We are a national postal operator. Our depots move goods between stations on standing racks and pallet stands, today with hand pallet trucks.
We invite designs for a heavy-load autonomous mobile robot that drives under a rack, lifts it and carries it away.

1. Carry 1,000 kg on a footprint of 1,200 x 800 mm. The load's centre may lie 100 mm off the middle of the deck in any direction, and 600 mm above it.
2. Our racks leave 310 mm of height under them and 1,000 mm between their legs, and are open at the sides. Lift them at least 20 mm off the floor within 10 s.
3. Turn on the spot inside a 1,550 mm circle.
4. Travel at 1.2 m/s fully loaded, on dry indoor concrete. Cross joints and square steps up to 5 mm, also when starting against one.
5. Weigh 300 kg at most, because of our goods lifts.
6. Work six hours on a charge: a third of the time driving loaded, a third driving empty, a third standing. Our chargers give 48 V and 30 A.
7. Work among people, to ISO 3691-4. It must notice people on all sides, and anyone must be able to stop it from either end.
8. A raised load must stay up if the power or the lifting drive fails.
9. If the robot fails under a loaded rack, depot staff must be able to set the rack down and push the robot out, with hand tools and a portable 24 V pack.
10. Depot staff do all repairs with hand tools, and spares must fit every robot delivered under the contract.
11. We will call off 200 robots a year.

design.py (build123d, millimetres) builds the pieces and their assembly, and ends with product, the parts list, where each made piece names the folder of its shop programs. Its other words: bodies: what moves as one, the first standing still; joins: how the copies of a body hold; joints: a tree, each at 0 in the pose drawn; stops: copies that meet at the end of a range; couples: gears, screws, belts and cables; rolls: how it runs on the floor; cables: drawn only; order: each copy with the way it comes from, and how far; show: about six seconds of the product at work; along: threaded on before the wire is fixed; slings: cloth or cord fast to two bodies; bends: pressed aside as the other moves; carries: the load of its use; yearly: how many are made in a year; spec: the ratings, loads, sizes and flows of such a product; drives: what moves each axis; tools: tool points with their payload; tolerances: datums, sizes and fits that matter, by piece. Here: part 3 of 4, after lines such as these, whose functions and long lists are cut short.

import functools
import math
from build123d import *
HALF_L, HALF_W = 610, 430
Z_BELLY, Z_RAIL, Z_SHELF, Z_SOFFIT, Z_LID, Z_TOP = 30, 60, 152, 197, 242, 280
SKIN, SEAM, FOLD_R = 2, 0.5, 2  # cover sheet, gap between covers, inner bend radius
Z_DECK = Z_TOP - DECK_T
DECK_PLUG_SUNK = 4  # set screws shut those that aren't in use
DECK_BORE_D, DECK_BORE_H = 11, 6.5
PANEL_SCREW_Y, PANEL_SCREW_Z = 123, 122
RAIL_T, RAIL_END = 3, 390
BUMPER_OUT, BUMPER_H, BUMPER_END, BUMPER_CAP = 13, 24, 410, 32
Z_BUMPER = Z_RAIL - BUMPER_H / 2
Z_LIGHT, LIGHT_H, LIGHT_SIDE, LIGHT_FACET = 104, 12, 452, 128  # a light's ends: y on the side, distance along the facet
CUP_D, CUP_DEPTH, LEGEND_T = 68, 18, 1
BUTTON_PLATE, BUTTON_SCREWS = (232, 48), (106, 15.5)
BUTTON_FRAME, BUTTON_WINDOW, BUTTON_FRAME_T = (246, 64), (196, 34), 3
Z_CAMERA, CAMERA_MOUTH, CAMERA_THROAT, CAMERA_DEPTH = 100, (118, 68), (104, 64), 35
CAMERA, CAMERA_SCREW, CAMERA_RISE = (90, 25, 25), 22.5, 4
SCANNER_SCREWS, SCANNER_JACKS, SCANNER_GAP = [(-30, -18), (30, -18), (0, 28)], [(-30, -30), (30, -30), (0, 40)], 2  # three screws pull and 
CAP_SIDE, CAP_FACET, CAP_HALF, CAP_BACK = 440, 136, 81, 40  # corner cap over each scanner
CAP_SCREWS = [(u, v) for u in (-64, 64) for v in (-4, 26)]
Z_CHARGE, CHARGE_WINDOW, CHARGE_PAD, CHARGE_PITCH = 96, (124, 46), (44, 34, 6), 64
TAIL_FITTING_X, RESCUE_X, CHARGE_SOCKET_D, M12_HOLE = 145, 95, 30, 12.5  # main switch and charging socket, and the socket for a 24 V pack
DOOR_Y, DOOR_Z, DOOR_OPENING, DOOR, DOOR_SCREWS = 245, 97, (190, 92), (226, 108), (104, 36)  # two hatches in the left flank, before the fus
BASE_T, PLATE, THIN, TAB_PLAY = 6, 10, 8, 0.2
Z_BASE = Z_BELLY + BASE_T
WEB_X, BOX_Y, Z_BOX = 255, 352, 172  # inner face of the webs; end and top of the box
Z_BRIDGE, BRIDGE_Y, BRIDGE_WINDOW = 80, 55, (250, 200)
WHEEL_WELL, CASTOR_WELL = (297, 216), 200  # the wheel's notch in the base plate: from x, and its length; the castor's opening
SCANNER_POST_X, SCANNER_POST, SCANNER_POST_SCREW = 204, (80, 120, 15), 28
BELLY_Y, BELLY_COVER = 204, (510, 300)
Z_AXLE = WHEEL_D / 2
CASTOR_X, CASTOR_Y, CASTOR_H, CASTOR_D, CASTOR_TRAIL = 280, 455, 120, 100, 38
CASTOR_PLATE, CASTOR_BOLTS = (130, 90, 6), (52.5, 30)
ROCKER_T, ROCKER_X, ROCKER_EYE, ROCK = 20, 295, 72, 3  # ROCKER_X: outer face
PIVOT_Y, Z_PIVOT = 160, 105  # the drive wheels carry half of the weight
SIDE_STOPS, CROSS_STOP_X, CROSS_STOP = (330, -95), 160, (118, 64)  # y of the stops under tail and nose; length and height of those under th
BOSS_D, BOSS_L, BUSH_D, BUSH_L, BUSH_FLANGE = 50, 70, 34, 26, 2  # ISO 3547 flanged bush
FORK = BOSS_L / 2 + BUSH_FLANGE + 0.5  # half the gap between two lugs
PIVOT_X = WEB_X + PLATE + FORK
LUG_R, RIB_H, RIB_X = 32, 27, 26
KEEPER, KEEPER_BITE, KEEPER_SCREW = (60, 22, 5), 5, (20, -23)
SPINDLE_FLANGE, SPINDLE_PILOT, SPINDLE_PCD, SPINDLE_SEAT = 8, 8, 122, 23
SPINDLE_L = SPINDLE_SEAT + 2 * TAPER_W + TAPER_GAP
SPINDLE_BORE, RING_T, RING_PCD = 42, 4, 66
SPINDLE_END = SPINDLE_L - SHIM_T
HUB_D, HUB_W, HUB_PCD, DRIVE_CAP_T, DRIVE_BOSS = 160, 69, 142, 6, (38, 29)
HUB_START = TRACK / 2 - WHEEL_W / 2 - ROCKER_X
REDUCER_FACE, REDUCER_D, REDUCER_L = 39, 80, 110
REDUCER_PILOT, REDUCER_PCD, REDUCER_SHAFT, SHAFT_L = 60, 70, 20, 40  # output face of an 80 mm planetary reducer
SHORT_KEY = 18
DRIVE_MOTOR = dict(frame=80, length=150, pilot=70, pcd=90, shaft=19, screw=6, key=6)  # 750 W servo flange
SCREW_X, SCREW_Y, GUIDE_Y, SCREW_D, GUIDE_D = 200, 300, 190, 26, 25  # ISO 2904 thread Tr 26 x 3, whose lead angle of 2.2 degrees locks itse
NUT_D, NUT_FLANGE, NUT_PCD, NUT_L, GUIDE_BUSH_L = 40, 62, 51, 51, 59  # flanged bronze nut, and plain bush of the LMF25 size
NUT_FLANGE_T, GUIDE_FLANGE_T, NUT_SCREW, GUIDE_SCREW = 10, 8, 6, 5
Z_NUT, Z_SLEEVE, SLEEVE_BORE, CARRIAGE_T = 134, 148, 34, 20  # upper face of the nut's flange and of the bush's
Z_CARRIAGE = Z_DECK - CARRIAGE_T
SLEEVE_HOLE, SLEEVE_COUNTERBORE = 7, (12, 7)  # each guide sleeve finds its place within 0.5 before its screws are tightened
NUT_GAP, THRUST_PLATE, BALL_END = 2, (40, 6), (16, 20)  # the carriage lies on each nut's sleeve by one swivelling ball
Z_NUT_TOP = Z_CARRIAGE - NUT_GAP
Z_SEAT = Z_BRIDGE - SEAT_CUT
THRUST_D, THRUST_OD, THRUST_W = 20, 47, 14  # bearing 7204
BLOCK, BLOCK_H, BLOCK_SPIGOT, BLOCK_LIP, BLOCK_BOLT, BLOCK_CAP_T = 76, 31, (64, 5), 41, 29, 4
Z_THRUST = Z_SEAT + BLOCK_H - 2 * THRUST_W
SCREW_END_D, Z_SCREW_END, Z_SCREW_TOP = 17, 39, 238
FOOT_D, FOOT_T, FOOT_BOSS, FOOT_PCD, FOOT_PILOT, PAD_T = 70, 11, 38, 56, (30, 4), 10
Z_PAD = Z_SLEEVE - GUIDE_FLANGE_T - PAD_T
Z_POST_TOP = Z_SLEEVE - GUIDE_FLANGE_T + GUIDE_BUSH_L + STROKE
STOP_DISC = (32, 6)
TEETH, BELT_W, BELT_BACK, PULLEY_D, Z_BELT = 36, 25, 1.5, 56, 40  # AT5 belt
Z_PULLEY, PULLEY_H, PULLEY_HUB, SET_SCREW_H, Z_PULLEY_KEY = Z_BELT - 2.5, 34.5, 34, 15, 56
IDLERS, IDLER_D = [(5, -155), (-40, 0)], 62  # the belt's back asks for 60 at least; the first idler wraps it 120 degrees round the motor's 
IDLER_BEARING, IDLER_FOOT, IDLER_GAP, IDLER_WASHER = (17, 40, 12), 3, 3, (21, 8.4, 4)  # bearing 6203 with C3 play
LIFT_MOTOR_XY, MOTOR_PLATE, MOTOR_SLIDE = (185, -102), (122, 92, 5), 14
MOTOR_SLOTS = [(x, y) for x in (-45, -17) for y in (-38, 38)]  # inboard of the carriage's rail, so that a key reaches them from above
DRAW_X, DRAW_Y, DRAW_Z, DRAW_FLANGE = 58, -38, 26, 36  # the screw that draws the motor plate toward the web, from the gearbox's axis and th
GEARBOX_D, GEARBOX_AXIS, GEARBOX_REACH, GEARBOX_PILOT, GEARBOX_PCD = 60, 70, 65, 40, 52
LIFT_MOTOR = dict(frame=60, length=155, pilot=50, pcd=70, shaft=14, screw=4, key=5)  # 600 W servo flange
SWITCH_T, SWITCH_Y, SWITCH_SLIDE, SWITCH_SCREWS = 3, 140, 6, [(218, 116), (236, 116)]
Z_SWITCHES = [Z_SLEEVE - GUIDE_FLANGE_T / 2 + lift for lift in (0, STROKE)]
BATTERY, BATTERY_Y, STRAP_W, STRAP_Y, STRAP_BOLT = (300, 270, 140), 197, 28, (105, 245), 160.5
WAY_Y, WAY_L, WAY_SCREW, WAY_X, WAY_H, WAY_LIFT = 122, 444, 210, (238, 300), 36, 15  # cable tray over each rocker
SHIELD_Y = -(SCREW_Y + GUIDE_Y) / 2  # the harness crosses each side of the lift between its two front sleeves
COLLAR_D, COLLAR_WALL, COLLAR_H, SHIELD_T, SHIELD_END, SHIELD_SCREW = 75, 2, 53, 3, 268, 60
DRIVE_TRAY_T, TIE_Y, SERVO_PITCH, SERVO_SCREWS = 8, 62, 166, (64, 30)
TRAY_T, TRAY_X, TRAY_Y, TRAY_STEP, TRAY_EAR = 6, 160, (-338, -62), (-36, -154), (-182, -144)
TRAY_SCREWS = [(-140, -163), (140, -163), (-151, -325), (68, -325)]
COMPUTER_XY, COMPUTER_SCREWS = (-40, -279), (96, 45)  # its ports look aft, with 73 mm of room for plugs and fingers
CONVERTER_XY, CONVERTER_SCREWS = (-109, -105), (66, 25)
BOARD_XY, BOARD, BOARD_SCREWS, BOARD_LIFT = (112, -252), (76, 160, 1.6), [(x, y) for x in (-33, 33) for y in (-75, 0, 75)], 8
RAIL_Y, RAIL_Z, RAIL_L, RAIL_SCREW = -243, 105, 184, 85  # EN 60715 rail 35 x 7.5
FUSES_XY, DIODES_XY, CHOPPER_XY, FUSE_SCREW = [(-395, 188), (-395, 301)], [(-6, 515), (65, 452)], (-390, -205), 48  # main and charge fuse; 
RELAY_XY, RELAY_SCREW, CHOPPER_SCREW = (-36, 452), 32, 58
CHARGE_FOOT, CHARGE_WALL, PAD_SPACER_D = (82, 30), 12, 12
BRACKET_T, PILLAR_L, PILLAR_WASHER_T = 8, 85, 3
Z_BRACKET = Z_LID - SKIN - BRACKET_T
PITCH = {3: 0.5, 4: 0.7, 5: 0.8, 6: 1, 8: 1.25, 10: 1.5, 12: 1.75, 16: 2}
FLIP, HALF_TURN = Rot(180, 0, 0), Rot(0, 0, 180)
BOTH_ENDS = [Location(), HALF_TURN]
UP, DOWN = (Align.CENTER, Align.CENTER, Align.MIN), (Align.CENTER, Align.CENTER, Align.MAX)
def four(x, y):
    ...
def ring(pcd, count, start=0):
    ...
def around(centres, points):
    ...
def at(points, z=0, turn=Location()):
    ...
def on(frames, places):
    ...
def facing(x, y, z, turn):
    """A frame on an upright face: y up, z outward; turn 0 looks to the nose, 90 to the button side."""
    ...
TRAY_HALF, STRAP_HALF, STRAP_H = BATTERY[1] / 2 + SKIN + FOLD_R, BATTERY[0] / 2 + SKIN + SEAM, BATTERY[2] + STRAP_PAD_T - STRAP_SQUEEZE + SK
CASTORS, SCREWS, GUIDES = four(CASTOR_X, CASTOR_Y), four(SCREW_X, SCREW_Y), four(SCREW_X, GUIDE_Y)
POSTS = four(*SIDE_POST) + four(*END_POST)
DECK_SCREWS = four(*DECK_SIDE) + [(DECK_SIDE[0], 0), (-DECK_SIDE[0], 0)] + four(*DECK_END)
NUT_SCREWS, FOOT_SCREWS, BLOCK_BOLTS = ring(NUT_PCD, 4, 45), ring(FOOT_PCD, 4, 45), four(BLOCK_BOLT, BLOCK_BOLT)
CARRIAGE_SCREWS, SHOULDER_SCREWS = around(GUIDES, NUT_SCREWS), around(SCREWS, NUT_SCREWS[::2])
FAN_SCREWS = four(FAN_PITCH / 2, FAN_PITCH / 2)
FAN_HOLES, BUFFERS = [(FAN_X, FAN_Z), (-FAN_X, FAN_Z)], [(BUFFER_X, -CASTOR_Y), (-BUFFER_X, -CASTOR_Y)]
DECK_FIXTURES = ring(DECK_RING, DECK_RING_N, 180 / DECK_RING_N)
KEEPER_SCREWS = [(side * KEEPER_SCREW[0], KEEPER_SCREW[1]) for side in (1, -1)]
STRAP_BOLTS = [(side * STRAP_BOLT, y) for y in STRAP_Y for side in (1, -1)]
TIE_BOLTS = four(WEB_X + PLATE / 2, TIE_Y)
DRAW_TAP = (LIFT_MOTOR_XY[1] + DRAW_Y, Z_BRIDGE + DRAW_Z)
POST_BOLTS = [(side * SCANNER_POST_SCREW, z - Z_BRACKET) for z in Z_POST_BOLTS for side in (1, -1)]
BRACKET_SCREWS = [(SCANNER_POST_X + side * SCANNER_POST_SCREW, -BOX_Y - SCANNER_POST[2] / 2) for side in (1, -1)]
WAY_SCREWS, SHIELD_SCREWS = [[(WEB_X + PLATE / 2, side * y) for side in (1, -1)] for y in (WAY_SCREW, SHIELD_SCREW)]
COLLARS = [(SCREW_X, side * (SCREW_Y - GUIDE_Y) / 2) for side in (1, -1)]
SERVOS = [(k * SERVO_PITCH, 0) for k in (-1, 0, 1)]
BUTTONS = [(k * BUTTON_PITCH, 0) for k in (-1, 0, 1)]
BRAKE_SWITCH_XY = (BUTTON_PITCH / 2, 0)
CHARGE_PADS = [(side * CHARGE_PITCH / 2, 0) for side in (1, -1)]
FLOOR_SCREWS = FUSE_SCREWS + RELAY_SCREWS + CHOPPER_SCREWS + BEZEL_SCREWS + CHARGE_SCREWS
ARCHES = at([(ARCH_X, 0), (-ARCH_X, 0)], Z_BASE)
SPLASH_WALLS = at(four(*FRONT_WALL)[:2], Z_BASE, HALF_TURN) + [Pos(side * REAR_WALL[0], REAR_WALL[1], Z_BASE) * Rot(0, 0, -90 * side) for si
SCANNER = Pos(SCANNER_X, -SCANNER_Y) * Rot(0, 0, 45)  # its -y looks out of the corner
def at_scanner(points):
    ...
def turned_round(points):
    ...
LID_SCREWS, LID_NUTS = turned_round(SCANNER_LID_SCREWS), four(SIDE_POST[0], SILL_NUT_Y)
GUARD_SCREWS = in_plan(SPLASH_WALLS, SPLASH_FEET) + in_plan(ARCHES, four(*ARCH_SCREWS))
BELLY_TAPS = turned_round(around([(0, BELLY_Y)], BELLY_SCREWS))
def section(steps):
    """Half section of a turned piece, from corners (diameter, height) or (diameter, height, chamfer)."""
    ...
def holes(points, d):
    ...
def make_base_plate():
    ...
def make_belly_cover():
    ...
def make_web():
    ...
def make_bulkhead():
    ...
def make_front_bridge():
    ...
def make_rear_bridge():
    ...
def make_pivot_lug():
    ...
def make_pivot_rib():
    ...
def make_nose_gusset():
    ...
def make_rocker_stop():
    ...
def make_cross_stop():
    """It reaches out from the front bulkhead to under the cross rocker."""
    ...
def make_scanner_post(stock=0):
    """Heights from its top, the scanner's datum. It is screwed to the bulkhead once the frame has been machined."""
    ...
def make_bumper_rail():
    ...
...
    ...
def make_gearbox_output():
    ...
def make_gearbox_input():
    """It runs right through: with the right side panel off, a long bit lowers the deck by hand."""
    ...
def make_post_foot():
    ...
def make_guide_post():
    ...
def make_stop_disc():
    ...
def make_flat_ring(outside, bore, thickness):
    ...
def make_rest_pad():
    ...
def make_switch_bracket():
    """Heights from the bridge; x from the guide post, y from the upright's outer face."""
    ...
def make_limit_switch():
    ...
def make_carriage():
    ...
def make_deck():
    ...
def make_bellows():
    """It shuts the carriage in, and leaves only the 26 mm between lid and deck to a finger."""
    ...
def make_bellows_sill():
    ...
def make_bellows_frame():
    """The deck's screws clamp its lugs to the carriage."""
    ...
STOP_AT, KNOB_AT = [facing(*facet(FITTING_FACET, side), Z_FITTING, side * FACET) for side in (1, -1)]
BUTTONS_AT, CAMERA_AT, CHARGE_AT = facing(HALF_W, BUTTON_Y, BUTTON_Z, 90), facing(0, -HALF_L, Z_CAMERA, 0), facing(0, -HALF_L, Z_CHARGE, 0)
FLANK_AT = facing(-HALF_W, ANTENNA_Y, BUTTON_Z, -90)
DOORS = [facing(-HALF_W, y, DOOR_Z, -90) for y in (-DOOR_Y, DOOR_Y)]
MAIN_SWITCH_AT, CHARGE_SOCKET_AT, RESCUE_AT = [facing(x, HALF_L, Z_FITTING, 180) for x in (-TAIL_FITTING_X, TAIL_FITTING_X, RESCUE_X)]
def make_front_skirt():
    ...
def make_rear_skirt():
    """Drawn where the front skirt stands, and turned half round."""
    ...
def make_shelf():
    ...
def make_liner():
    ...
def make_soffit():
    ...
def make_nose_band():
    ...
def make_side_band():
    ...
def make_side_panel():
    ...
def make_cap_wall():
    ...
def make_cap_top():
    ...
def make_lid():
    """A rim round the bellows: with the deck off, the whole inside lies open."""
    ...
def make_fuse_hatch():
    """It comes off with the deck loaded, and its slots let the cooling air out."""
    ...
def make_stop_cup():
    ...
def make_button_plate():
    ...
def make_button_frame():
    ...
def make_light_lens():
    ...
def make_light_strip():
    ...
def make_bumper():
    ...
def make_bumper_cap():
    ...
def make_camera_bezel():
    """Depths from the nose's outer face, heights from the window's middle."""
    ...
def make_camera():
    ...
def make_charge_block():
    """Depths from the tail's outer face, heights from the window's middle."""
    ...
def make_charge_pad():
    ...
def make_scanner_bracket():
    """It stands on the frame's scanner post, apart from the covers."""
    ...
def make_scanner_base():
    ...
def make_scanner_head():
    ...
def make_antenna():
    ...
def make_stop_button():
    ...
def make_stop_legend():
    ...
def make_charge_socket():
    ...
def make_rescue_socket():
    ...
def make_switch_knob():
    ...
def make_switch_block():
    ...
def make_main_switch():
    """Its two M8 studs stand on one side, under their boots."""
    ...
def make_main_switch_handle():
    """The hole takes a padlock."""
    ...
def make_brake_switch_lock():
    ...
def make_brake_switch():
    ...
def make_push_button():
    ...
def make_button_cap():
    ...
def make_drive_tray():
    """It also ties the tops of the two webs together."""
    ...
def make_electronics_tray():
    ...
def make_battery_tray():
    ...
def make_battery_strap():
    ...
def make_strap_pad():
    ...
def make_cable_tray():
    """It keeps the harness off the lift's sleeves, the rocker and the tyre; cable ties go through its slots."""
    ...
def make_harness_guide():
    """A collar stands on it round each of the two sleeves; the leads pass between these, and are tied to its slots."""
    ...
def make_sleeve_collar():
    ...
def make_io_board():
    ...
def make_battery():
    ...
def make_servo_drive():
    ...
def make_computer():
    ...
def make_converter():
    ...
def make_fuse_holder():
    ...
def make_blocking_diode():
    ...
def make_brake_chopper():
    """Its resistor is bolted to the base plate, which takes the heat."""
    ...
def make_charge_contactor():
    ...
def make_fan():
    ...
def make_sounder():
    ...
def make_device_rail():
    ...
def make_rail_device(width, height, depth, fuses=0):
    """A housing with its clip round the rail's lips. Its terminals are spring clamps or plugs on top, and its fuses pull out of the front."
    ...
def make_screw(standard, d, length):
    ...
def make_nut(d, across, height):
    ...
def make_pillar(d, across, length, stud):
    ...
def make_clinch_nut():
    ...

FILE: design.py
def make_cable_bush():
    with BuildPart() as part:
        revolve(section([(4, -2), (11, -2), (11, 0), (8.4, 0), (8.4, RAIL_T - 0.2, 0.5), (4, RAIL_T - 0.2)]), Axis.Z)
    return part.part


def make_cable_lug():
    with BuildPart() as part:
        with BuildSketch():
            with Locations((0, 8)):
                SlotCenterToCenter(16, 13, rotation=90)
            holes([(0, 0)], 6.4)
        extrude(amount=2)
        with Locations(Pos(0, 12, 5) * Rot(-90, 0, 0)):
            Cylinder(4.5, 14, align=UP)
    return part.part


# ---- Where the units stand
AXLES = [end * facing(ROCKER_X, 0, Z_AXLE, 90) for end in BOTH_ENDS]  # right, left
HUBS, REDUCERS = on(AXLES, [Pos(0, 0, HUB_START)]), on(AXLES, [Pos(0, 0, REDUCER_FACE)])
DRIVE_MOTORS = on(REDUCERS, [Pos(0, 0, -REDUCER_L)])
TAPERS = on(AXLES, [Pos(0, 0, SPINDLE_SEAT), Pos(0, 0, SPINDLE_L) * FLIP])
PIVOTS = [facing(PIVOT_X, PIVOT_Y, Z_PIVOT, 90), facing(-PIVOT_X, PIVOT_Y, Z_PIVOT, -90), facing(0, -CASTOR_Y, Z_PIVOT, 0)]
LIFT_MOTOR_AT = GEARBOX * GEARBOX_INPUT
PULLEYS = [(point, SCREW_END_D) for point in SCREWS] + [(LIFT_MOTOR_XY, LIFT_MOTOR["shaft"])]
THRUSTS = on(at(SCREWS, Z_THRUST), [Location(), Pos(0, 0, THRUST_W)])
IDLER_BEARINGS = on(at(IDLERS, Z_BASE + IDLER_FOOT), [Location(), Pos(0, 0, IDLER_BEARING[2] + IDLER_GAP)])
LIMIT_SWITCHES = [facing(SCREW_X, SWITCH_Y, z, 180) for z in Z_SWITCHES]
BULKHEADS = [end * facing(0, THIN - BOX_Y, 0, 0) for end in BOTH_ENDS]
FAN_AT, SOUNDER_AT = [bulkhead * Pos(*hole, THIN) for bulkhead, hole in zip(BULKHEADS, FAN_HOLES)]
SCANNER_POSTS = on(BULKHEADS, [Pos(SCANNER_POST_X, Z_BRACKET, THIN)])
ROCKER_STOPS = [facing(side * (WEB_X + PLATE + WHEEL_WELL[0]) / 2, y + PLATE / 2, Z_BASE, 0) for side in (1, -1) for y in SIDE_STOPS]
RAILS = [facing(side * (WEB_X + PLATE), RAIL_Y, RAIL_Z, side * 90) for side in (1, -1)]  # signals on the right, power on the left
SAFETY_AT, NETWORK_AT, TERMINALS_AT = on(RAILS[:1], at([(-44, 0), (8, 0), (52, 0)]))
CONTACTORS_AT, DISTRIBUTOR_AT = on(RAILS[1:], at([(56, 0), (8, 0)])), RAILS[1] * Pos(-48, 0)
BATTERY_AT, SERVOS_AT = Pos(0, BATTERY_Y, Z_BRIDGE + SKIN), at(SERVOS, Z_BOX + DRIVE_TRAY_T)
COMPUTER_AT = Pos(*COMPUTER_XY, Z_BRIDGE + TRAY_T)
CONVERTER_AT, BOARD_FOOT = at([CONVERTER_XY, BOARD_XY], Z_BRIDGE + TRAY_T)
FUSE_AT, CHARGE_FUSE_AT = at(FUSES_XY, Z_BASE, Rot(0, 0, 90))
DIODES_AT = [Pos(*xy, Z_BASE) * turn for xy, turn in zip(DIODES_XY, BOTH_ENDS)]  # the socket's diode is turned half round, with its anode toward the socket
RELAY_AT, CHOPPER_AT = at([RELAY_XY, CHOPPER_XY], Z_BASE)
CAMERA_BACK = CAMERA_AT * Pos(0, CAMERA_RISE, -SKIN - CAMERA_DEPTH - CAMERA[2])
PADS_AT = on([HALF_TURN * CHARGE_AT], at(CHARGE_PADS, -SKIN - SEAM - 1))
LUGS_AT = on(PADS_AT, [Pos(0, 0, -CHARGE_WALL) * Rot(0, 180, 0)])
WAYS, SHIELDS = [[Pos(0, y, z) * end for end in BOTH_ENDS] for y, z in ((WAY_Y, Z_BOX + WAY_LIFT), (SHIELD_Y, Z_BOX))]
STOPS = on(BOTH_ENDS, [STOP_AT * Pos(0, 0, -CUP_DEPTH)])
PUSH_BUTTONS = on([BUTTONS_AT], at(BUTTONS))
BRAKE_SWITCH_AT = BUTTONS_AT * Pos(*BRAKE_SWITCH_XY)
LIGHTS = on(BOTH_ENDS, [Pos(0, 0, Z_LIGHT), Pos(0, 0, Z_LIGHT) * Rot(0, 180, 0)])
SCANNERS = on(BOTH_ENDS, [Pos(0, 0, Z_BRACKET - SCANNER_GAP) * SCANNER])
ANTENNAS, MAIN_SWITCH_BACK = [FLANK_AT, HALF_TURN * KNOB_AT], MAIN_SWITCH_AT * Pos(0, 0, -CUP_DEPTH - SKIN)
BUMPER_CAPS = on(BOTH_ENDS, [Pos(0, 0, Z_BUMPER) * turn * Pos(HALF_W, -BUMPER_END - BUMPER_CAP / 2) for turn in (Location(), Rot(0, 180, 0))])

# Every screw in the wheels, rockers and lift is set with medium-strength threadlocker, which isn't drawn
SCREW_SIZES = {
    "Keeper screw": ("ISO4762", 6, 12), "Castor screw": ("ISO4762", 10, 16), "Spindle screw": ("ISO10642", 8, 25), "Reducer screw": ("ISO4762", 6, 20),
    "Drive motor screw": ("ISO4762", 6, 20), "Ring screw": ("ISO10642", 5, 12), "Hub screw": ("ISO10642", 6, 16), "Nut screw": ("ISO4762", NUT_SCREW, 20),
    "Bush screw": ("ISO4762", GUIDE_SCREW, 16), "Belly screw": ("ISO7380", 5, 8), "Hatch screw": ("ISO7380", 4, 6), "Cable tray screw": ("ISO7380", 5, 8),
    "Block screw": ("ISO4762", 6, 45), "Set screw": ("ISO4026", 5, 8), "Idler screw": ("ISO4762", 8, 12), "Gearbox screw": ("ISO10642", 5, 12),
    "Lift motor screw": ("ISO4762", 4, 16), "Motor plate screw": ("ISO4762", 6, 12), "Post screw": ("ISO10642", 8, 30), "Foot screw": ("ISO4762", 6, 20),
    "Disc screw": ("ISO10642", 5, 16), "Switch bracket screw": ("ISO4762", 5, 10), "Carriage screw": ("ISO4762", 6, 25), "Deck screw": ("ISO4762", 6, 16),
    "Tie screw": ("ISO4762", 6, 16), "Servo screw": ("ISO4762", 4, 10), "Tray screw": ("ISO4762", 5, 12), "Device screw": ("ISO4762", 4, 8),
    "Board screw": ("ISO4762", 3, 6), "Strap screw": ("ISO4762", 6, 12), "Rail screw": ("ISO7380", 5, 8), "Floor screw": ("ISO4762", 5, 10),
    "Fan screw": ("ISO4762", 4, 30), "Sounder screw": ("ISO4762", 4, 12), "Camera screw": ("ISO4762", 3, 8), "Pad screw": ("ISO10642", 6, 20),
    "Bracket screw": ("ISO10642", 8, 20), "Scanner screw": ("ISO10642", 5, 20), "Cap screw": ("ISO7380", 4, 8), "Lid screw": ("ISO7380", 5, 10),
    "Panel screw": ("ISO7380", 5, 10), "Plate screw": ("ISO7380", 3, 5), "Idler pin screw": ("ISO10642", 8, 20), "Tension screw": ("ISO4762", 6, 30),
    "Levelling screw": ("ISO4026", 6, 8), "Guard screw": ("ISO7380", 5, 8), "Buffer screw": ("ISO10642", 8, 16), "Scanner post screw": ("ISO10642", 6, 25),
    "Harness guide screw": ("ISO7380", 5, 10), "Pillar screw": ("ISO7380", 5, 12), "Sill screw": ("ISO7380", 4, 6), "Deck plug": ("ISO4026", 6, 8)}


def copies(piece, places):
    return [place * piece for place in places]


def screws(name, places):
    return copies(make_screw(*SCREW_SIZES[name]), places)


if __name__ == "__main__":
    assembly = Compound(children=[
        Pos(0, 0, Z_BELLY) * make_base_plate(),  # Base plate-1
        *copies(make_web(), [facing(x, 0, 0, 90) for x in (WEB_X, -WEB_X - PLATE)]),  # Web
        *copies(make_bulkhead(), BULKHEADS),  # Bulkhead
        Pos(0, 0, Z_BRIDGE - THIN) * make_front_bridge(),  # Front bridge-1
        Pos(0, 0, Z_BRIDGE - THIN) * make_rear_bridge(),  # Rear bridge-1
        *copies(make_pivot_lug(), on(PIVOTS, [Pos(0, 0, FORK)]) + [PIVOTS[2] * Pos(0, 0, -FORK - PLATE)]),  # Pivot lug

        *copies(make_pivot_rib(), on(PIVOTS, [Pos(x - PLATE / 2, Z_BASE - Z_PIVOT) * Rot(0, 90, 0) for x in (RIB_X, -RIB_X)])),  # Pivot rib
        *copies(make_nose_gusset(), [facing(x - PLATE / 2, -BOX_Y, Z_BASE, 90) for x in (RIB_X, -RIB_X)]),  # Nose gusset
        *copies(make_bumper_rail(), on(BOTH_ENDS, [Pos(0, 0, Z_BELLY)])),  # Bumper rail
        *copies(make_cover_post(), at(POSTS, Z_BELLY)),  # Cover post
        *copies(make_panel_post(), on(BOTH_ENDS, [facing(HALF_W - SKIN - PLATE, side * PANEL_SCREW_Y, Z_BASE, 90) for side in (1, -1)])),  # Panel post
        *copies(make_rocker_stop(), ROCKER_STOPS),  # Rocker stop
        *copies(make_cross_stop(), [facing(x - PLATE / 2, -BOX_Y, Z_BASE, 90) for x in (CROSS_STOP_X, -CROSS_STOP_X)]),  # Cross stop
        *copies(make_scanner_post(), SCANNER_POSTS),  # Scanner post
        *screws("Scanner post screw", on(SCANNER_POSTS, at(POST_BOLTS, SCANNER_POST[2]))),  # Scanner post screw
        *copies(make_wheel_arch(), ARCHES),  # Wheel arch
        *copies(make_splash_wall(), SPLASH_WALLS),  # Splash wall
        *screws("Guard screw", at(GUARD_SCREWS, Z_BASE + SKIN)),  # Guard screw
        *copies(make_belly_cover(), on(BOTH_ENDS, [Pos(0, BELLY_Y, Z_BELLY - SKIN)])),  # Belly cover
        *screws("Belly screw", at(BELLY_TAPS, Z_BELLY - SKIN, FLIP)),  # Belly screw

        *copies(make_side_rocker(), [facing(x, 0, 0, 90) for x in (ROCKER_X - ROCKER_T, -ROCKER_X)]),  # Side rocker
        facing(0, ROCKER_T / 2 - CASTOR_Y, 0, 0) * make_cross_rocker(),  # Cross rocker-1
        *copies(make_pivot_boss(), PIVOTS),  # Pivot boss
        *copies(make_castor_pad(), at(CASTORS, CASTOR_H)),  # Castor pad
        *copies(make_pivot_bush(), on(PIVOTS, [turn * Pos(0, 0, BOSS_L / 2) for turn in (Location(), FLIP)])),  # Pivot bush
        *copies(make_load_pin(), PIVOTS),  # Load pin
        *copies(make_buffer(), at(BUFFERS, Z_BASE)),  # Buffer
        *screws("Buffer screw", at(BUFFERS, Z_BELLY, FLIP)),  # Buffer screw
        *copies(make_pin_keeper(), on(PIVOTS, [Pos(0, 0, FORK + PLATE)])),  # Pin keeper
        *screws("Keeper screw", on(PIVOTS, at(KEEPER_SCREWS, FORK + PLATE + KEEPER[2]))),  # Keeper screw
        *copies(make_castor_plate(), at(CASTORS, CASTOR_H)),  # Castor plate
        *copies(make_castor_fork(), at(CASTORS, CASTOR_H)),  # Castor fork
        *copies(make_castor_wheels(), [facing(x, y + CASTOR_TRAIL, CASTOR_D / 2, 90) for x, y in CASTORS]),  # Castor wheels
        *screws("Castor screw", at(around(CASTORS, four(*CASTOR_BOLTS)), CASTOR_H - CASTOR_PLATE[2], FLIP)),  # Castor screw

        *copies(make_spindle(), AXLES),  # Spindle
        *screws("Spindle screw", on(AXLES, at(ring(SPINDLE_PCD, 6), SPINDLE_FLANGE))),  # Spindle screw
        *copies(make_reducer(), REDUCERS),  # Reducer
        *copies(make_reducer_output(), REDUCERS),  # Reducer output
        *copies(make_reducer_input(), REDUCERS),  # Reducer input
        *screws("Reducer screw", on(REDUCERS, at(ring(REDUCER_PCD, 4, 45), 12))),  # Reducer screw
        *copies(make_servo_motor(**DRIVE_MOTOR), DRIVE_MOTORS),  # Drive motor
        *copies(make_servo_rotor(**DRIVE_MOTOR), DRIVE_MOTORS),  # Drive rotor
        *screws("Drive motor screw", on(DRIVE_MOTORS, at(ring(DRIVE_MOTOR["pcd"], 4, 45), -8, FLIP))),  # Drive motor screw
        *copies(make_key(6, SHORT_KEY), on(DRIVE_MOTORS, [Pos(DRIVE_MOTOR["shaft"] / 2, 0, DRIVE_MOTOR["shaft"] + 4)])),  # Rotor key
        *copies(make_wheel_hub(), HUBS),  # Wheel hub
        *copies(make_tyre(), HUBS),  # Tyre
        *copies(make_hub_seal(), HUBS),  # Hub seal
        *copies(make_taper_cone(), TAPERS),  # Wheel bearing cone
        *copies(make_taper_cup(), TAPERS),  # Wheel bearing cup
        *copies(make_bearing_shim(), on(AXLES, [Pos(0, 0, SPINDLE_END)])),  # Bearing shim
        *copies(make_clamp_ring(), on(AXLES, [Pos(0, 0, SPINDLE_L)])),  # Clamp ring
        *screws("Ring screw", on(AXLES, at(ring(RING_PCD, 4), SPINDLE_L + RING_T))),  # Ring screw
        *copies(make_drive_cap(), on(HUBS, [Pos(0, 0, HUB_W)])),  # Drive cap
        *screws("Hub screw", on(HUBS, at(ring(HUB_PCD, 6), HUB_W + DRIVE_CAP_T))),  # Hub screw
        *copies(make_end_cap(), on(HUBS, [Pos(0, 0, HUB_W + DRIVE_CAP_T)])),  # End cap

        *copies(make_lift_screw(), at(SCREWS, Z_THRUST)),  # Lift screw
        *copies(make_flanged_sleeve(SCREW_D, NUT_FLANGE_T, NUT_L, NUT_SCREW), at(SCREWS, Z_NUT)),  # Lift nut
        *copies(make_flanged_sleeve(GUIDE_D, GUIDE_FLANGE_T, GUIDE_BUSH_L, GUIDE_SCREW, rocking=0.6), at(GUIDES, Z_SLEEVE)),  # Guide bush
        *copies(make_nut_sleeve(), at(SCREWS, Z_NUT)),  # Nut sleeve
        *copies(make_guide_sleeve(), at(GUIDES, Z_SLEEVE)),  # Guide sleeve
        *screws("Nut screw", at(around(SCREWS, NUT_SCREWS), Z_NUT - NUT_FLANGE_T, FLIP)),  # Nut screw
        *screws("Bush screw", at(around(GUIDES, NUT_SCREWS), Z_SLEEVE - GUIDE_FLANGE_T, FLIP)),  # Bush screw
        *copies(make_bearing_block(), at(SCREWS, Z_SEAT)),  # Bearing block
        *copies(make_inner_ring(THRUST_D, THRUST_OD, THRUST_W), THRUSTS),  # Screw bearing inner
        *copies(make_outer_ring(THRUST_D, THRUST_OD, THRUST_W), THRUSTS),  # Screw bearing outer
        *copies(make_bearing_cap(), at(SCREWS, Z_SEAT + BLOCK_H)),  # Bearing cap
        *screws("Block screw", at(around(SCREWS, BLOCK_BOLTS), Z_SEAT + BLOCK_H + BLOCK_CAP_T)),  # Block screw
        *copies(make_lock_nut(), at(SCREWS, Z_THRUST)),  # Lock nut
        *copies(make_pulley(SCREW_END_D), at(SCREWS, Z_PULLEY)),  # Screw pulley
        Pos(*LIFT_MOTOR_XY, Z_PULLEY) * make_pulley(LIFT_MOTOR["shaft"], flanged=False),  # Motor pulley-1
        *copies(make_key(5, SHORT_KEY), [Pos(x + d / 2, y, Z_PULLEY_KEY) for (x, y), d in PULLEYS] + [LIFT_MOTOR_AT * Pos(LIFT_MOTOR["shaft"] / 2, 0, LIFT_MOTOR["shaft"] + 4)]),  # Lift key
        *screws("Set screw", [facing(x, y - d / 2 - 8, Z_PULLEY + SET_SCREW_H, 0) for (x, y), d in PULLEYS]),  # Set screw
        Pos(0, 0, Z_BELT) * make_belt(),  # Belt-1
        *copies(make_idler_pin(), at(IDLERS, Z_BASE)),  # Idler pin
        *screws("Idler pin screw", at(IDLERS, Z_BELLY, FLIP)),  # Idler pin screw
        *copies(make_inner_ring(*IDLER_BEARING), IDLER_BEARINGS),  # Idler bearing inner
        *copies(make_outer_ring(*IDLER_BEARING), IDLER_BEARINGS),  # Idler bearing outer
        *copies(make_flat_ring(22, 17.2, IDLER_GAP), on(IDLER_BEARINGS[::2], [Pos(0, 0, IDLER_BEARING[2])])),  # Idler spacer
        *copies(make_idler_roller(), at(IDLERS, Z_BASE + IDLER_FOOT)),  # Idler roller
        *copies(make_flat_ring(*IDLER_WASHER), on(IDLER_BEARINGS[1::2], [Pos(0, 0, IDLER_BEARING[2])])),  # Idler washer
        *screws("Idler screw", on(IDLER_BEARINGS[1::2], [Pos(0, 0, IDLER_BEARING[2] + IDLER_WASHER[2])])),  # Idler screw
        Pos(*LIFT_MOTOR_XY, Z_BRIDGE) * make_motor_plate(),  # Motor plate-1
        *screws("Motor plate screw", on([GEARBOX], at(MOTOR_SLOTS))),  # Motor plate screw
        facing(LIFT_MOTOR_XY[0] + DRAW_X - MOTOR_PLATE[2], *DRAW_TAP, -90) * make_screw(*SCREW_SIZES["Tension screw"]),  # Tension screw-1
        GEARBOX * make_gearbox(),  # Gearbox-1
        GEARBOX * make_gearbox_output(),  # Gearbox output-1
        LIFT_MOTOR_AT * make_gearbox_input(),  # Gearbox input-1
        *screws("Gearbox screw", on([GEARBOX], at(ring(GEARBOX_PCD, 4, 45), -MOTOR_PLATE[2], FLIP))),  # Gearbox screw
        LIFT_MOTOR_AT * make_servo_motor(**LIFT_MOTOR),  # Lift motor-1
        LIFT_MOTOR_AT * make_servo_rotor(**LIFT_MOTOR),  # Lift rotor-1
        *screws("Lift motor screw", on([LIFT_MOTOR_AT], at(ring(LIFT_MOTOR["pcd"], 4, 45), -8, FLIP))),  # Lift motor screw
        *copies(make_post_foot(), at(GUIDES, Z_SEAT)),  # Post foot
        *screws("Foot screw", at(around(GUIDES, FOOT_SCREWS), Z_SEAT + FOOT_T)),  # Foot screw
        *copies(make_guide_post(), at(GUIDES, Z_SEAT + FOOT_T)),  # Guide post
        *screws("Post screw", at(GUIDES, Z_SEAT - FOOT_PILOT[1], FLIP)),  # Post screw
        *copies(make_rest_pad(), at(GUIDES, Z_PAD)),  # Rest pad
        *copies(make_stop_disc(), at(GUIDES, Z_POST_TOP)),  # Stop disc
        *screws("Disc screw", at(GUIDES, Z_POST_TOP + STOP_DISC[1])),  # Disc screw
        Pos(SCREW_X, SWITCH_Y, Z_BRIDGE) * make_switch_bracket(),  # Switch bracket-1
        *screws("Switch bracket screw", at(SWITCH_SCREWS, Z_BRIDGE + SWITCH_T)),  # Switch bracket screw
        *copies(make_limit_switch(), LIMIT_SWITCHES),  # Limit switch
        *copies(make_nut(12, 17, 4), on(LIMIT_SWITCHES, [Location(), Pos(0, 0, -SWITCH_T - 4)])),  # Switch nut
        *copies(make_thrust_plate(), at(SCREWS, Z_NUT_TOP - THRUST_PLATE[1])),  # Thrust plate
        *copies(make_ball_end_screw(), at(SCREWS, Z_NUT_TOP)),  # Ball end screw
        *copies(make_shoulder_screw(), at(SHOULDER_SCREWS, Z_NUT_TOP)),  # Shoulder screw
        Pos(0, 0, Z_CARRIAGE) * make_carriage(),  # Carriage-1
        *screws("Carriage screw", at(CARRIAGE_SCREWS, Z_DECK - SLEEVE_COUNTERBORE[1])),  # Carriage screw
        Pos(0, 0, Z_DECK) * make_deck(),  # Deck-1
        *screws("Deck screw", at(DECK_SCREWS, Z_TOP - DECK_BORE_H)),  # Deck screw
        *screws("Deck plug", at(DECK_FIXTURES, Z_TOP - DECK_PLUG_SUNK)),  # Deck plug
        Pos(0, 0, Z_LID) * make_bellows_sill(),  # Bellows sill-1
        Pos(0, 0, Z_LID + SKIN) * make_bellows(),  # Bellows-1
        Pos(0, 0, Z_DECK - SKIN) * make_bellows_frame(),  # Bellows frame-1
        *screws("Pillar screw", at(POSTS, Z_LID + SKIN)),  # Pillar screw
        *screws("Sill screw", at(LID_NUTS, Z_LID + SKIN)),  # Sill screw

        Pos(0, 0, Z_BOX) * make_drive_tray(),  # Drive tray-1
        *screws("Tie screw", at(TIE_BOLTS, Z_BOX + DRIVE_TRAY_T)),  # Tie screw
        *copies(make_servo_drive(), SERVOS_AT),  # Servo drive
        *screws("Servo screw", on(SERVOS_AT, at(four(*SERVO_SCREWS), 3))),  # Servo screw
        Pos(0, 0, Z_BRIDGE) * make_electronics_tray(),  # Electronics tray-1
        *screws("Tray screw", at(TRAY_SCREWS, Z_BRIDGE + TRAY_T)),  # Tray screw
        COMPUTER_AT * make_computer(),  # Computer-1
        CONVERTER_AT * make_converter(),  # Converter-1
        *screws("Device screw", on([COMPUTER_AT], at(four(*COMPUTER_SCREWS), 3)) + on([CONVERTER_AT], at(four(*CONVERTER_SCREWS), 3))),  # Device screw
        *copies(make_pillar(3, 5.5, BOARD_LIFT, 5), on([BOARD_FOOT], at(BOARD_SCREWS))),  # Board pillar
        BOARD_FOOT * Pos(0, 0, BOARD_LIFT) * make_io_board(),  # IO board-1
        *screws("Board screw", on([BOARD_FOOT], at(BOARD_SCREWS, BOARD_LIFT + BOARD[2]))),  # Board screw
        Pos(0, BATTERY_Y, Z_BRIDGE) * make_battery_tray(),  # Battery tray-1
        BATTERY_AT * make_battery(),  # Battery-1
        *copies(make_battery_strap(), [Pos(0, y, Z_BRIDGE + SKIN) for y in STRAP_Y]),  # Battery strap
        *copies(make_strap_pad(), [Pos(0, y, Z_BRIDGE + STRAP_H) for y in STRAP_Y]),  # Strap pad
        *screws("Strap screw", at(STRAP_BOLTS, Z_BRIDGE + 2 * SKIN)),  # Strap screw
        *copies(make_pillar(5, 8, WAY_LIFT, 8), on(WAYS, at(WAY_SCREWS, -WAY_LIFT))),  # Cable tray pillar
        *copies(make_cable_tray(), WAYS),  # Cable tray
        *screws("Cable tray screw", on(WAYS, at(WAY_SCREWS, SKIN))),  # Cable tray screw
        *copies(make_harness_guide(), SHIELDS),  # Harness guide
        *copies(make_sleeve_collar(), on(SHIELDS, at(COLLARS, SHIELD_T))),  # Sleeve collar
        *screws("Harness guide screw", on(SHIELDS, at(SHIELD_SCREWS, SHIELD_T))),  # Harness guide screw
        *copies(make_device_rail(), RAILS),  # Device rail
        *screws("Rail screw", on(RAILS, at([(RAIL_SCREW, 0), (-RAIL_SCREW, 0)], 1))),  # Rail screw
        SAFETY_AT * make_rail_device(68, 96, 78),  # Safety controller-1
        NETWORK_AT * make_rail_device(30, 96, 78),  # Network switch-1
        TERMINALS_AT * make_rail_device(52, 70, 56),  # Control terminals-1
        *copies(make_rail_device(45, 80, 78), CONTACTORS_AT),  # Contactor
        DISTRIBUTOR_AT * make_rail_device(60, 80, 78, fuses=5),  # Distribution block-1
        FUSE_AT * make_fuse_holder(),  # Main fuse-1
        CHARGE_FUSE_AT * make_fuse_holder(),  # Charge fuse-1
        *copies(make_blocking_diode(), DIODES_AT),  # Blocking diode
        CHOPPER_AT * make_brake_chopper(),  # Brake chopper-1
        RELAY_AT * make_charge_contactor(),  # Charge contactor-1
        FAN_AT * make_fan(),  # Fan-1
        *screws("Fan screw", on([FAN_AT], at(FAN_SCREWS, 25))),  # Fan screw
        SOUNDER_AT * make_sounder(),  # Sounder-1
        *screws("Sounder screw", on([SOUNDER_AT], at(FAN_SCREWS, 5))),  # Sounder screw
        CAMERA_AT * make_camera_bezel(),  # Camera bezel-1
        CAMERA_BACK * make_camera(),  # Camera-1
        *screws("Camera screw", on([CAMERA_BACK], at([(CAMERA_SCREW, 0), (-CAMERA_SCREW, 0)], -4, FLIP))),  # Camera screw
        HALF_TURN * CHARGE_AT * make_charge_block(),  # Charge block-1
        *copies(make_charge_pad(), PADS_AT),  # Charge pad
        *screws("Pad screw", PADS_AT),  # Pad screw
        *copies(make_flat_ring(PAD_SPACER_D, 6.4, CHARGE_WALL - CHARGE_PAD[2]), on(PADS_AT, [Pos(0, 0, -CHARGE_WALL)])),  # Pad spacer
        *copies(make_cable_lug(), LUGS_AT),  # Cable lug
        *copies(make_nut(6, 10, 5.2), on(LUGS_AT, [Pos(0, 0, 2)])),  # Pad nut
        *screws("Floor screw", at(FLOOR_SCREWS, Z_BASE + 5)),  # Floor screw

        Location() * make_front_skirt(),  # Front skirt-1
        HALF_TURN * make_rear_skirt(),  # Rear skirt-1
        *copies(make_shelf(), on(BOTH_ENDS, [Pos(0, 0, Z_SHELF - SKIN)])),  # Shelf
        *copies(make_liner(), on(BOTH_ENDS, [Pos(0, 0, Z_SHELF)])),  # Liner
        *copies(make_soffit(), on(BOTH_ENDS, [Pos(0, 0, Z_SOFFIT)])),  # Soffit
        *copies(make_nose_band(), on(BOTH_ENDS, [Pos(0, 0, Z_SOFFIT)])),  # Nose band
        *copies(make_side_band(), on(BOTH_ENDS, [facing(HALF_W - SKIN, SEAM - CAP_SIDE, Z_SOFFIT, 90)])),  # Side band
        *copies(make_stop_cup(), on(BOTH_ENDS, [STOP_AT]) + [MAIN_SWITCH_AT]),  # Stop cup
        BUTTONS_AT * Pos(0, 0, -SKIN - BUTTON_FRAME_T) * make_button_frame(),  # Button frame-1
        BUTTONS_AT * Pos(0, 0, -SKIN) * make_button_plate(),  # Button plate-1
        *screws("Plate screw", on([BUTTONS_AT], at(four(*BUTTON_SCREWS)))),  # Plate screw
        PUSH_BUTTONS[0] * make_push_button(),  # Start button-1
        PUSH_BUTTONS[1] * make_push_button(),  # Reset button-1
        PUSH_BUTTONS[2] * make_push_button(),  # Release button-1
        *copies(make_button_cap(), PUSH_BUTTONS),  # Button cap
        BRAKE_SWITCH_AT * make_brake_switch_lock(),  # Brake switch lock-1
        BRAKE_SWITCH_AT * Pos(0, 0, -SKIN) * make_brake_switch(),  # Brake switch-1
        *copies(make_stop_legend(), STOPS),  # Stop legend
        *copies(make_stop_button(), on(STOPS, [Pos(0, 0, LEGEND_T)])),  # Stop button
        CHARGE_SOCKET_AT * make_charge_socket(),  # Charge socket-1
        CHARGE_SOCKET_AT * Pos(0, 0, -SKIN - 5) * make_nut(CHARGE_SOCKET_D, 36, 5),  # Socket nut-1
        RESCUE_AT * make_rescue_socket(),  # Rescue socket-1
        RESCUE_AT * Pos(0, 0, -SKIN - 4) * make_nut(12, 17, 4),  # Rescue socket nut-1
        *copies(make_nut(22, 26, 4), on(STOPS + PUSH_BUTTONS, [Pos(0, 0, -SKIN - 4)])),  # Panel nut
        KNOB_AT * make_switch_knob(),  # Switch knob-1
        KNOB_AT * Pos(0, 0, -SKIN) * make_switch_block(),  # Switch block-1
        MAIN_SWITCH_BACK * Pos(0, 0, SKIN) * make_main_switch_handle(),  # Main switch handle-1
        MAIN_SWITCH_BACK * make_main_switch(),  # Main switch-1
        *copies(make_light_lens(), LIGHTS),  # Light lens
        *copies(make_light_strip(), LIGHTS),  # Light strip
        *copies(make_flat_ring(15, 5.3, PILLAR_WASHER_T), at(POSTS, Z_SHELF)),  # Pillar washer
        *copies(make_pillar(5, 8, PILLAR_L, 12), at(POSTS, Z_SHELF + PILLAR_WASHER_T)),  # Cover pillar
        *copies(make_scanner_bracket(), on(BOTH_ENDS, [Pos(0, 0, Z_BRACKET)])),  # Scanner bracket
        *copies(make_scanner_base(), SCANNERS),  # Scanner base
        *copies(make_scanner_head(), SCANNERS),  # Scanner head
        *screws("Scanner screw", on(SCANNERS, at(SCANNER_SCREWS, SCANNER_GAP + BRACKET_T))),  # Scanner screw
        *screws("Levelling screw", on(SCANNERS, at(SCANNER_JACKS, SCREW_SIZES["Levelling screw"][2]))),  # Levelling screw
        *copies(make_antenna(), ANTENNAS),  # Antenna
        *copies(make_nut(12, 17, 4), on(ANTENNAS, [Pos(0, 0, -SKIN - 4)])),  # Antenna nut
        *screws("Bracket screw", at(turned_round(BRACKET_SCREWS), Z_BRACKET + BRACKET_T)),  # Bracket screw
        *copies(make_cap_wall(), on(BOTH_ENDS, [Pos(0, 0, Z_SOFFIT)])),  # Cap wall
        *copies(make_cap_top(), on(BOTH_ENDS, [Pos(0, 0, Z_LID - SKIN)])),  # Cap top
        *screws("Cap screw", at(turned_round(at_scanner(CAP_SCREWS)), Z_LID)),  # Cap screw
        *copies(make_side_panel(), BOTH_ENDS),  # Side panel
        *screws("Panel screw", on(BOTH_ENDS, [facing(HALF_W, side * PANEL_SCREW_Y, PANEL_SCREW_Z, 90) for side in (1, -1)])),  # Panel screw
        Location() * make_lid(),  # Lid-1
        *screws("Lid screw", at(LID_SCREWS, Z_LID)),  # Lid screw
        *copies(make_clinch_nut(), at(LID_NUTS, Z_LID - SKIN, FLIP)),  # Lid nut
        *copies(make_clinch_nut(), on(DOORS, at(four(*DOOR_SCREWS), -SKIN, FLIP))),  # Hatch nut
        *copies(make_fuse_hatch(), DOORS),  # Fuse hatch
        *screws("Hatch screw", on(DOORS, at(four(*DOOR_SCREWS), SKIN))),  # Hatch screw
        *copies(make_bumper(), on(BOTH_ENDS, [Pos(0, 0, Z_BUMPER)])),  # Bumper
        *copies(make_bumper_cap(), BUMPER_CAPS),  # Bumper cap

        *copies(make_cable_bush(), on(BOTH_ENDS, [facing(HALF_W - RAIL_T, -BUMPER_END - BUMPER_CAP / 2, Z_BUMPER, 90)])),  # Cable bush
    ])


# ---- The product
GREY, BLACK, ZINC = "#6c7175 paint", "#1e1e1e paint", "zinc steel"
S235, S355, C45, SHEET, PLATE_ALLOY = "mild steel S235", "structural steel S355", "steel C45", "aluminium 5052-H32", "aluminium 6061-T6"


def made(material, finish, *names):
    return {name: {"folder": name.lower().replace(" ", "_"), "material": material, "finish": finish} for name in names}


def bought(name, finish, material, grams, threads=()):
    return {"bought": name, "finish": finish, "material": material, "grams": grams, **({"threads": list(threads)} if threads else {})}


def threads(places, d, depth, male=False, pitch=None):
    return [{"male": male, "d": d, "pitch": pitch or PITCH[d], "from": list(place.position), "to": list((place * Pos(0, 0, -depth)).position)} for place in places]


def all_of(name, count):
    return [f"{name}-{k + 1}" for k in range(count)]


def set_of(name, k, each):
    """The copies of that piece in the k-th unit."""
    return [f"{name}-{(k - 1) * each + n + 1}" for n in range(each)]


def put(what, way, travel):
    return {"put": [what] if isinstance(what, str) else what, "from": list(way), "travel": travel}


def group(name, first, *steps):
    return {"group": name, "steps": [{"put": [first] if isinstance(first, str) else first}, *steps]}


def outward(place, sign=1):
    return [round(sign * v, 6) for v in Plane(place).z_dir]


def hinge(name, parent, body, point, axis, **more):
    return {"name": name, "type": "hinge", "on": parent, "moves": body, "at": list(point), "axis": list(axis), **more}


REDUCER = "planetary reducer 80 mm, two stages, 25:1, 110 N m rated and 176 at most, with splined shaft ISO 14 6 x 16 x 20"
GEARBOX_NAME = "right-angle planetary gearbox 60 mm, 16:1, 40 N m, 1.5 kN across its output, with through input shaft"
DRIVE_MOTOR_NAME = "brushless servo motor 48 V 750 W, 2.4 N m rated and 7.2 peak, 3000 rpm rated and 3500 at most, with 24 V spring brake of 2.4 N m and two-channel encoder"
LIFT_MOTOR_NAME = "brushless servo motor 48 V 600 W, 1.91 N m, 3000 rpm, with 24 V spring brake and absolute encoder"
CASTOR, LEAD_SCREW = "twin-wheel swivel castor 100 mm, antistatic polyurethane of 10 megohm at most, 38 mm trail, 400 kg", "self-locking trapezoidal lead screw Tr 26 x 3, greased, with flanged bronze nut and machined end"
SCANNER_NAME, BUTTON = "safety laser scanner 275 deg, 24 V 4 W", "ring-lit push button 22 mm, 24 V"
STOP, EDGE = "emergency stop button 22 mm, two break contacts", "safety switching edge 24 x 13, self-adhesive, with end caps"
MAIN_SWITCH, ON_OFF = "lockable rotary main switch 58 V DC 100 A, with M8 studs and terminal boots", "rotary on/off switch 22 mm with one contact block, 60 V 1 A"
BRAKE_SWITCH = "key-locked cam switch 22 mm, positions 0-1-2, six contacts 24 V 6 A, key free in 0 only"
HERE, TOP, BOTTOM = [Location()], (0, 0, 1), (0, 0, -1)
SIDES, CORNERS = {1: "right", 2: "left"}, {1: "front right", 2: "front left", 3: "rear right", 4: "rear left"}
CASTOR_ON = {1: "cross rocker", 2: "cross rocker", 3: "right rocker", 4: "left rocker"}

pieces = {
    **made(S355, BLACK, "Base plate", "Web", "Bulkhead", "Front bridge", "Rear bridge", "Pivot lug", "Pivot rib", "Nose gusset", "Rocker stop", "Cross stop"),
    **made(S235, BLACK, "Bumper rail", "Cover post", "Panel post"),
    **made(S355, ZINC, "Side rocker", "Cross rocker", "Pivot boss", "Castor pad", "Thrust plate"),
    **made(S355, BLACK, "Carriage"),
    **made(C45, "blackened steel", "Spindle", "Wheel hub", "Drive cap", "Idler pin"),
    **made(S235, ZINC, "Pin keeper", "Clamp ring", "Bearing cap", "Motor plate", "Stop disc", "Switch bracket", "Battery tray", "Battery strap"),
    **made("hardened shaft steel", "steel", "Guide post"),
    **made(PLATE_ALLOY, "aluminium", "Nut sleeve", "Guide sleeve", "Bearing block", "Post foot", "Idler roller", "Drive tray", "Electronics tray", "Scanner bracket", "Scanner post",
           "Sleeve collar"),
    **made(PLATE_ALLOY, "#343434 paint", "Deck"),
    **made(SHEET, GREY, "Front skirt", "Rear skirt", "Shelf", "Liner", "Soffit", "Nose band", "Side band", "Side panel", "Cap wall", "Cap top", "Lid", "Button plate", "Button frame",
           "Fuse hatch"),
    **made(SHEET, BLACK, "Belly cover", "Bellows sill"),
    **made(S235, BLACK, "Bellows frame"),
    **made(SHEET, "aluminium", "Cable tray", "Wheel arch", "Splash wall", "Harness guide"),
    **made("steel DC01", "steel", "Bearing shim"),
    **made(PLATE_ALLOY, GREY, "Stop cup"),
    **made("rubber NBR", "black rubber", "Rest pad", "Strap pad"),
    **made("acrylic", "#74d0dc plastic", "Light lens"),
    **made("PA12", "#1c1c1c plastic", "Camera bezel", "Charge block"),
    **made("copper", "nickel", "Charge pad"),
    **made("FR4", "green plastic", "IO board"),
    **{name: {"bought": f"{standard} M{d}x{length}"} for name, (standard, d, length) in SCREW_SIZES.items()},
    "Pad nut": {"bought": "ISO4032 M6"},
    "Lid nut": {"bought": "CLINCH M4"},
    "Hatch nut": {"bought": "CLINCH M4"},
    "Bellows": bought("folding bellows for a lift table, coated polyester with stiffened pleats, 20 to 95 mm high", "black fabric", "fabric", 450),
    "Load pin": bought("hardened load pin 30 mm, 30 kN, with keeper slot and two-channel amplifier, 24 V 1 W", "steel", "stainless steel", 600),
    "Buffer": bought("polyurethane buffer 40 x 40, 80 Shore A, 0.8 kN/mm, with M8 thread in its steel foot", "#b5482a rubber", "rubber", 85, threads([FLIP], 8, 12)),
    "Pad spacer": bought("brass spacer 12 x 6.4 x 6", "nickel", "brass", 4),
    "Idler spacer": bought("steel spacer 22 x 17.2 x 3", "steel", "steel", 4),
    "Cable bush": bought("rubber cable bush for a 4 mm lead in an 8 mm hole", "black rubber", "rubber EPDM", 1),
    "Idler bearing inner": bought("sealed ball bearing 6203 C3", "steel", "steel", 25),
    "Idler bearing outer": bought("sealed ball bearing 6203 C3", "steel", "steel", 40),
    "Idler washer": bought("thick steel washer DIN 7349 M8, 21 x 8.4 x 4", ZINC, "steel", 9),
    "Pillar washer": bought("thick steel washer 15 x 5.3 x 3", ZINC, "steel", 4),
    "Ball end screw": bought("headless thrust screw M16 x 20 with flat-faced swivel ball, 9 deg, 90 kN", "blackened steel", "hardened steel", 24,
                             threads([Pos(0, 0, BALL_END[1])], BALL_END[0], BALL_END[1] - 1.5, True)),
    "Shoulder screw": bought("shoulder screw ISO 7379 8 x 12, M6", "blackened steel", "steel", 12, threads(HERE, 6, 11, True)),
    "Pivot bush": bought("flanged plain bush 30 x 34 x 26, steel-backed bronze", "bronze", "bronze", 48),
    "Castor plate": bought(CASTOR, ZINC, "steel", 740),
    "Castor fork": bought(CASTOR, ZINC, "steel", 680),
    "Castor wheels": bought(CASTOR, "#b5482a plastic", "polyurethane", 1100),
    "Reducer": bought(REDUCER, "#26282b paint", "steel", 1900, threads(at(ring(REDUCER_PCD, 4, 45)), 6, 12) + threads(at(ring(DRIVE_MOTOR["pcd"], 4, 45), -REDUCER_L, FLIP), 6, 14)),
    "Reducer output": bought(REDUCER, "steel", "steel", 600),
    "Reducer input": bought(REDUCER, "steel", "steel", 250),
    "Drive motor": bought(DRIVE_MOTOR_NAME, "#1c1c1c paint", "aluminium", 2500),
    "Drive rotor": bought(DRIVE_MOTOR_NAME, "steel", "steel", 900),
    "End cap": bought("sealing end cap 28 x 4", "black rubber", "rubber NBR", 4),
    "Rotor key": bought("parallel key DIN 6885 A 6 x 6 x 18", "steel", "steel", 5),
    "Lift key": bought("parallel key DIN 6885 A 5 x 5 x 18", "steel", "steel", 3),
    "Tyre": bought("press-on tyre 200 x 70 / 160, polyurethane 93 Shore A on a steel band", "#b5482a plastic", "polyurethane", 1600),
    "Hub seal": bought("rotary lip seal DIN 3760 A 100 x 125 x 12", "black rubber", "rubber NBR", 80),
    "Wheel bearing cone": bought("tapered roller bearing 32918", "steel", "steel", 560),
    "Wheel bearing cup": bought("tapered roller bearing 32918", "steel", "steel", 260),
    "Lift screw": bought(LEAD_SCREW, "steel", "steel", 690, threads(HERE, THRUST_D, 10, True, 1)),
    "Lift nut": bought(LEAD_SCREW, "bronze", "bronze", 450),
    "Guide bush": bought("self-aligning flanged plain bush for a 25 mm shaft, 1 deg, 10 kN, polymer liner in a steel housing", "steel", "steel", 340),
    "Screw bearing inner": bought("angular contact ball bearing 7204 B", "steel", "steel", 40),
    "Screw bearing outer": bought("angular contact ball bearing 7204 B", "steel", "steel", 70),
    "Lock nut": bought("self-locking shaft nut M20 x 1", "blackened steel", "steel", 20, threads(HERE, THRUST_D, 6, False, 1)),
    **{name: bought(f"toothed pulley AT5, 36 teeth, {flanges}, bore {bore} with keyway", "aluminium", "aluminium", 190, threads([facing(0, 2 - PULLEY_D / 2, SET_SCREW_H, 0)], 5, (PULLEY_D - bore) / 2 - 2))
       for name, bore, flanges in (("Screw pulley", SCREW_END_D, "two flanges"), ("Motor pulley", LIFT_MOTOR["shaft"], "no flanges"))},
    "Belt": bought("endless toothed belt 25 AT5, 2760 long, high-strength polyurethane with steel cords, 105 N a tooth", "black rubber", "rubber", 235),
    "Gearbox": bought(GEARBOX_NAME, "#26282b paint", "steel", 1400, threads(at(ring(GEARBOX_PCD, 4, 45), 0, FLIP), 5, 10) + threads(on([GEARBOX_INPUT], at(ring(LIFT_MOTOR["pcd"], 4, 45), 0, FLIP)), 4, 11)),
    "Gearbox output": bought(GEARBOX_NAME, "steel", "steel", 320),
    "Gearbox input": bought(GEARBOX_NAME, "steel", "steel", 160),
    "Lift motor": bought(LIFT_MOTOR_NAME, "#1c1c1c paint", "aluminium", 1650),
    "Lift rotor": bought(LIFT_MOTOR_NAME, "steel", "steel", 560),
    "Limit switch": bought("inductive limit switch M12, ferrous-selective, 24 V", "nickel", "brass", 35, threads([Pos(0, 0, 16)], 12, 42, True, 1)),
    "Switch nut": bought("thin nut M12 x 1", "nickel", "brass", 4, threads([Pos(0, 0, 4)], 12, 4, False, 1)),
    "Antenna nut": bought("thin nut M12 x 1", "nickel", "brass", 4, threads([Pos(0, 0, 4)], 12, 4, False, 1)),
    "Rescue socket nut": bought("thin nut M12 x 1", "nickel", "brass", 4, threads([Pos(0, 0, 4)], 12, 4, False, 1)),
    "Rescue socket": bought("panel socket M12 with cap, for a 24 V 6 A pack", "nickel", "brass", 25, threads(HERE, 12, 16, True, 1)),
    "Antenna": bought("dual-band puck antenna with M12 stud, for a metal panel", "black plastic", "ABS", 45, threads(HERE, 12, 16, True, 1)),
    "Battery": bought("LiFePO4 battery 48 V 40 Ah, 100 A, with protection, thermistors and CAN", "#27549c paint", "steel", 21000),
    "Servo drive": bought("servo drive 48 V, 25 A rated, 60 A peak, with CAN, safe stop 1, safe torque off and two-channel safe brake control", "#2a2c30 paint", "aluminium", 480),
    "Computer": bought("fanless industrial computer 24 V 30 W with wireless network and inertial unit", "#55595e paint", "aluminium", 1500),
    "Converter": bought("DC converter 48 V to 24 V 240 W with remote on/off input", "aluminium", "aluminium", 520),
    "Device rail": bought("top-hat rail EN 60715 35 x 7.5", ZINC, "steel", 65),
    "Safety controller": bought("safety controller 24 V 5 W with speed monitor and analogue inputs, on a rail clip", "#e8c51c plastic", "PC", 380),
    "Network switch": bought("five-port Ethernet switch 24 V 3 W, on a rail clip", "#3b4a5c paint", "aluminium", 220),
    "Control terminals": bought("terminal block 24 V 10 A with self-resetting electronic fuses and two decoupled feeds of two clamps each, on a rail clip", "#9a9c9e plastic", "PA6", 130),
    "Contactor": bought("DC contactor 48 V 100 A with mirror contact and precharge resistor, coil 24 V, on a rail clip", "#d8d8d4 plastic", "PA6", 420),
    "Distribution block": bought("fused distribution block 125 A: ways of 40, 40, 30 and 20 A, a separately fed 10 A way and a minus bar, on a rail clip", "#9a9c9e plastic", "PA6", 260),
    "Main fuse": bought("bolt-down fuse 58 V 100 A in its holder, with terminal boots", "black plastic", "PA6", 120),
    "Charge fuse": bought("bolt-down fuse 58 V 40 A in its holder, with terminal boots", "black plastic", "PA6", 115),
    "Blocking diode": bought("ideal diode module 80 V 60 A with a signal for input voltage, with terminal boots", "#2a2c30 paint", "aluminium", 150),
    "Brake chopper": bought("brake chopper 48 V, on at 58 V, with resistor 1 ohm, 100 W, 3.4 kW for 2 s", "aluminium", "aluminium", 520),
    "Charge socket": bought("finger-safe charging socket 30 mm, two poles of 60 V 50 A and two pilot contacts, with cap", "black plastic", "PA6", 80, threads(HERE, CHARGE_SOCKET_D, 20, True, 1.5)),
    "Socket nut": bought("panel nut M30 x 1.5", "nickel", "brass", 17, threads([Pos(0, 0, 5)], CHARGE_SOCKET_D, 5, False, 1.5)),
    "Charge contactor": bought("sealed DC contactor 48 V 50 A, coil 24 V, with terminal boots", "black plastic", "PA6", 190),
    "Fan": bought("fan 80 x 80 x 25, 24 V 2 W", "black plastic", "PBT", 85),
    "Sounder": bought("warning sounder 24 V 2 W", "black plastic", "ABS", 140),
    "Camera": bought("depth camera, USB 5 V 2 W", "#2c2c2e paint", "aluminium", 75, threads(at([(CAMERA_SCREW, 0), (-CAMERA_SCREW, 0)], 0, FLIP), 3, 6)),
    "Cable lug": bought("tubular cable lug 6 mm2 M6", "tin", "copper", 7),
    "Scanner base": bought(SCANNER_NAME, "#d9c53a paint", "aluminium", 250, threads(at(SCANNER_SCREWS), 5, 12)),
    "Scanner head": bought(SCANNER_NAME, "#121212 plastic", "PC", 420),
    "Stop button": bought(STOP, "#de2223 plastic", "PA6", 45, threads(HERE, 22, 16, True, 1)),
    "Stop legend": bought("yellow shroud 64 mm for a stop button", "#d6c83e plastic", "PVC", 8),
    **{name: bought(BUTTON, finish, "PC", 22, threads(HERE, 22, 20, True, 1))
       for name, finish in (("Start button", "#7fc48f plastic"), ("Reset button", "#7cc0d8 plastic"), ("Release button", "#e6e6e6 plastic"))},
    "Button cap": bought(BUTTON, "#55585b paint", "stainless steel", 6),
    "Brake switch lock": bought(BRAKE_SWITCH, "nickel", "brass", 45, threads(HERE, 22, 12, True, 1)),
    "Brake switch": bought(BRAKE_SWITCH, "#3a3a3a plastic", "PA6", 50, threads(HERE, 22, 12, False, 1)),
    "Panel nut": bought("panel nut M22 x 1", "nickel", "brass", 7, threads([Pos(0, 0, 4)], 22, 4, False, 1)),
    "Switch knob": bought(ON_OFF, "#262626 plastic", "PA6", 30, threads(HERE, 22, 12, True, 1)),
    "Switch block": bought(ON_OFF, "#3a3a3a plastic", "PA6", 25, threads(HERE, 22, 12, False, 1)),
    "Main switch handle": bought(MAIN_SWITCH, "#262626 plastic", "PA6", 40, threads(HERE, 22, 12, True, 1)),
    "Main switch": bought(MAIN_SWITCH, "#3a3a3a plastic", "PA6", 280, threads(HERE, 22, 12, False, 1)),
    "Light strip": bought("flexible LED strip 24 V 2 W, self-adhesive", "white plastic", "silicone", 8),
    "Bumper": bought(EDGE, "#222222 rubber", "rubber EPDM", 330),
    "Bumper cap": bought(EDGE, "#222222 rubber", "rubber EPDM", 10),
    **{name: bought(f"steel hexagon pillar M{d} x {length}, male and female", ZINC, "steel", grams, threads(HERE, d, stud, True) + threads([Pos(0, 0, length)], d, min(length - 1.5, 12)))
       for name, d, length, stud, grams in (("Board pillar", 3, BOARD_LIFT, 5, 2), ("Cover pillar", 5, PILLAR_L, 12, 36), ("Cable tray pillar", 5, WAY_LIFT, 8, 6))},
}
for name in ("Plate screw", "Cap screw", "Lid screw", "Hatch screw", "Pad screw"):
    pieces[name]["finish"] = "stainless steel"
for name in ("Deck screw", "Deck plug", "Panel screw"):
    pieces[name]["finish"] = "blackened steel"

bodies = {"frame": ["Base plate-1"]}
for k, side in SIDES.items():
    bodies[f"{side} rocker"] = [f"Side rocker-{k}", f"Pivot boss-{k}", f"Castor pad-{k + 2}", f"Castor plate-{k + 2}", f"Spindle-{k}", f"Reducer-{k}", f"Drive motor-{k}", f"Clamp ring-{k}", f"Bearing shim-{k}",
                                *set_of("Pivot bush", k, 2), *set_of("Castor screw", k + 2, 4), *set_of("Spindle screw", k, 6), *set_of("Reducer screw", k, 4),
                                *set_of("Drive motor screw", k, 4), *set_of("Ring screw", k, 4), *set_of("Wheel bearing cone", k, 2)]
    bodies[f"{side} wheel"] = [f"Wheel hub-{k}", f"Tyre-{k}", f"Hub seal-{k}", f"Drive cap-{k}", f"Reducer output-{k}", f"End cap-{k}", *set_of("Wheel bearing cup", k, 2), *set_of("Hub screw", k, 6)]
    bodies[f"{side} rotor"] = [f"Drive rotor-{k}", f"Reducer input-{k}", f"Rotor key-{k}"]
    bodies[f"{side} idler"] = [f"Idler roller-{k}", *set_of("Idler bearing outer", k, 2)]
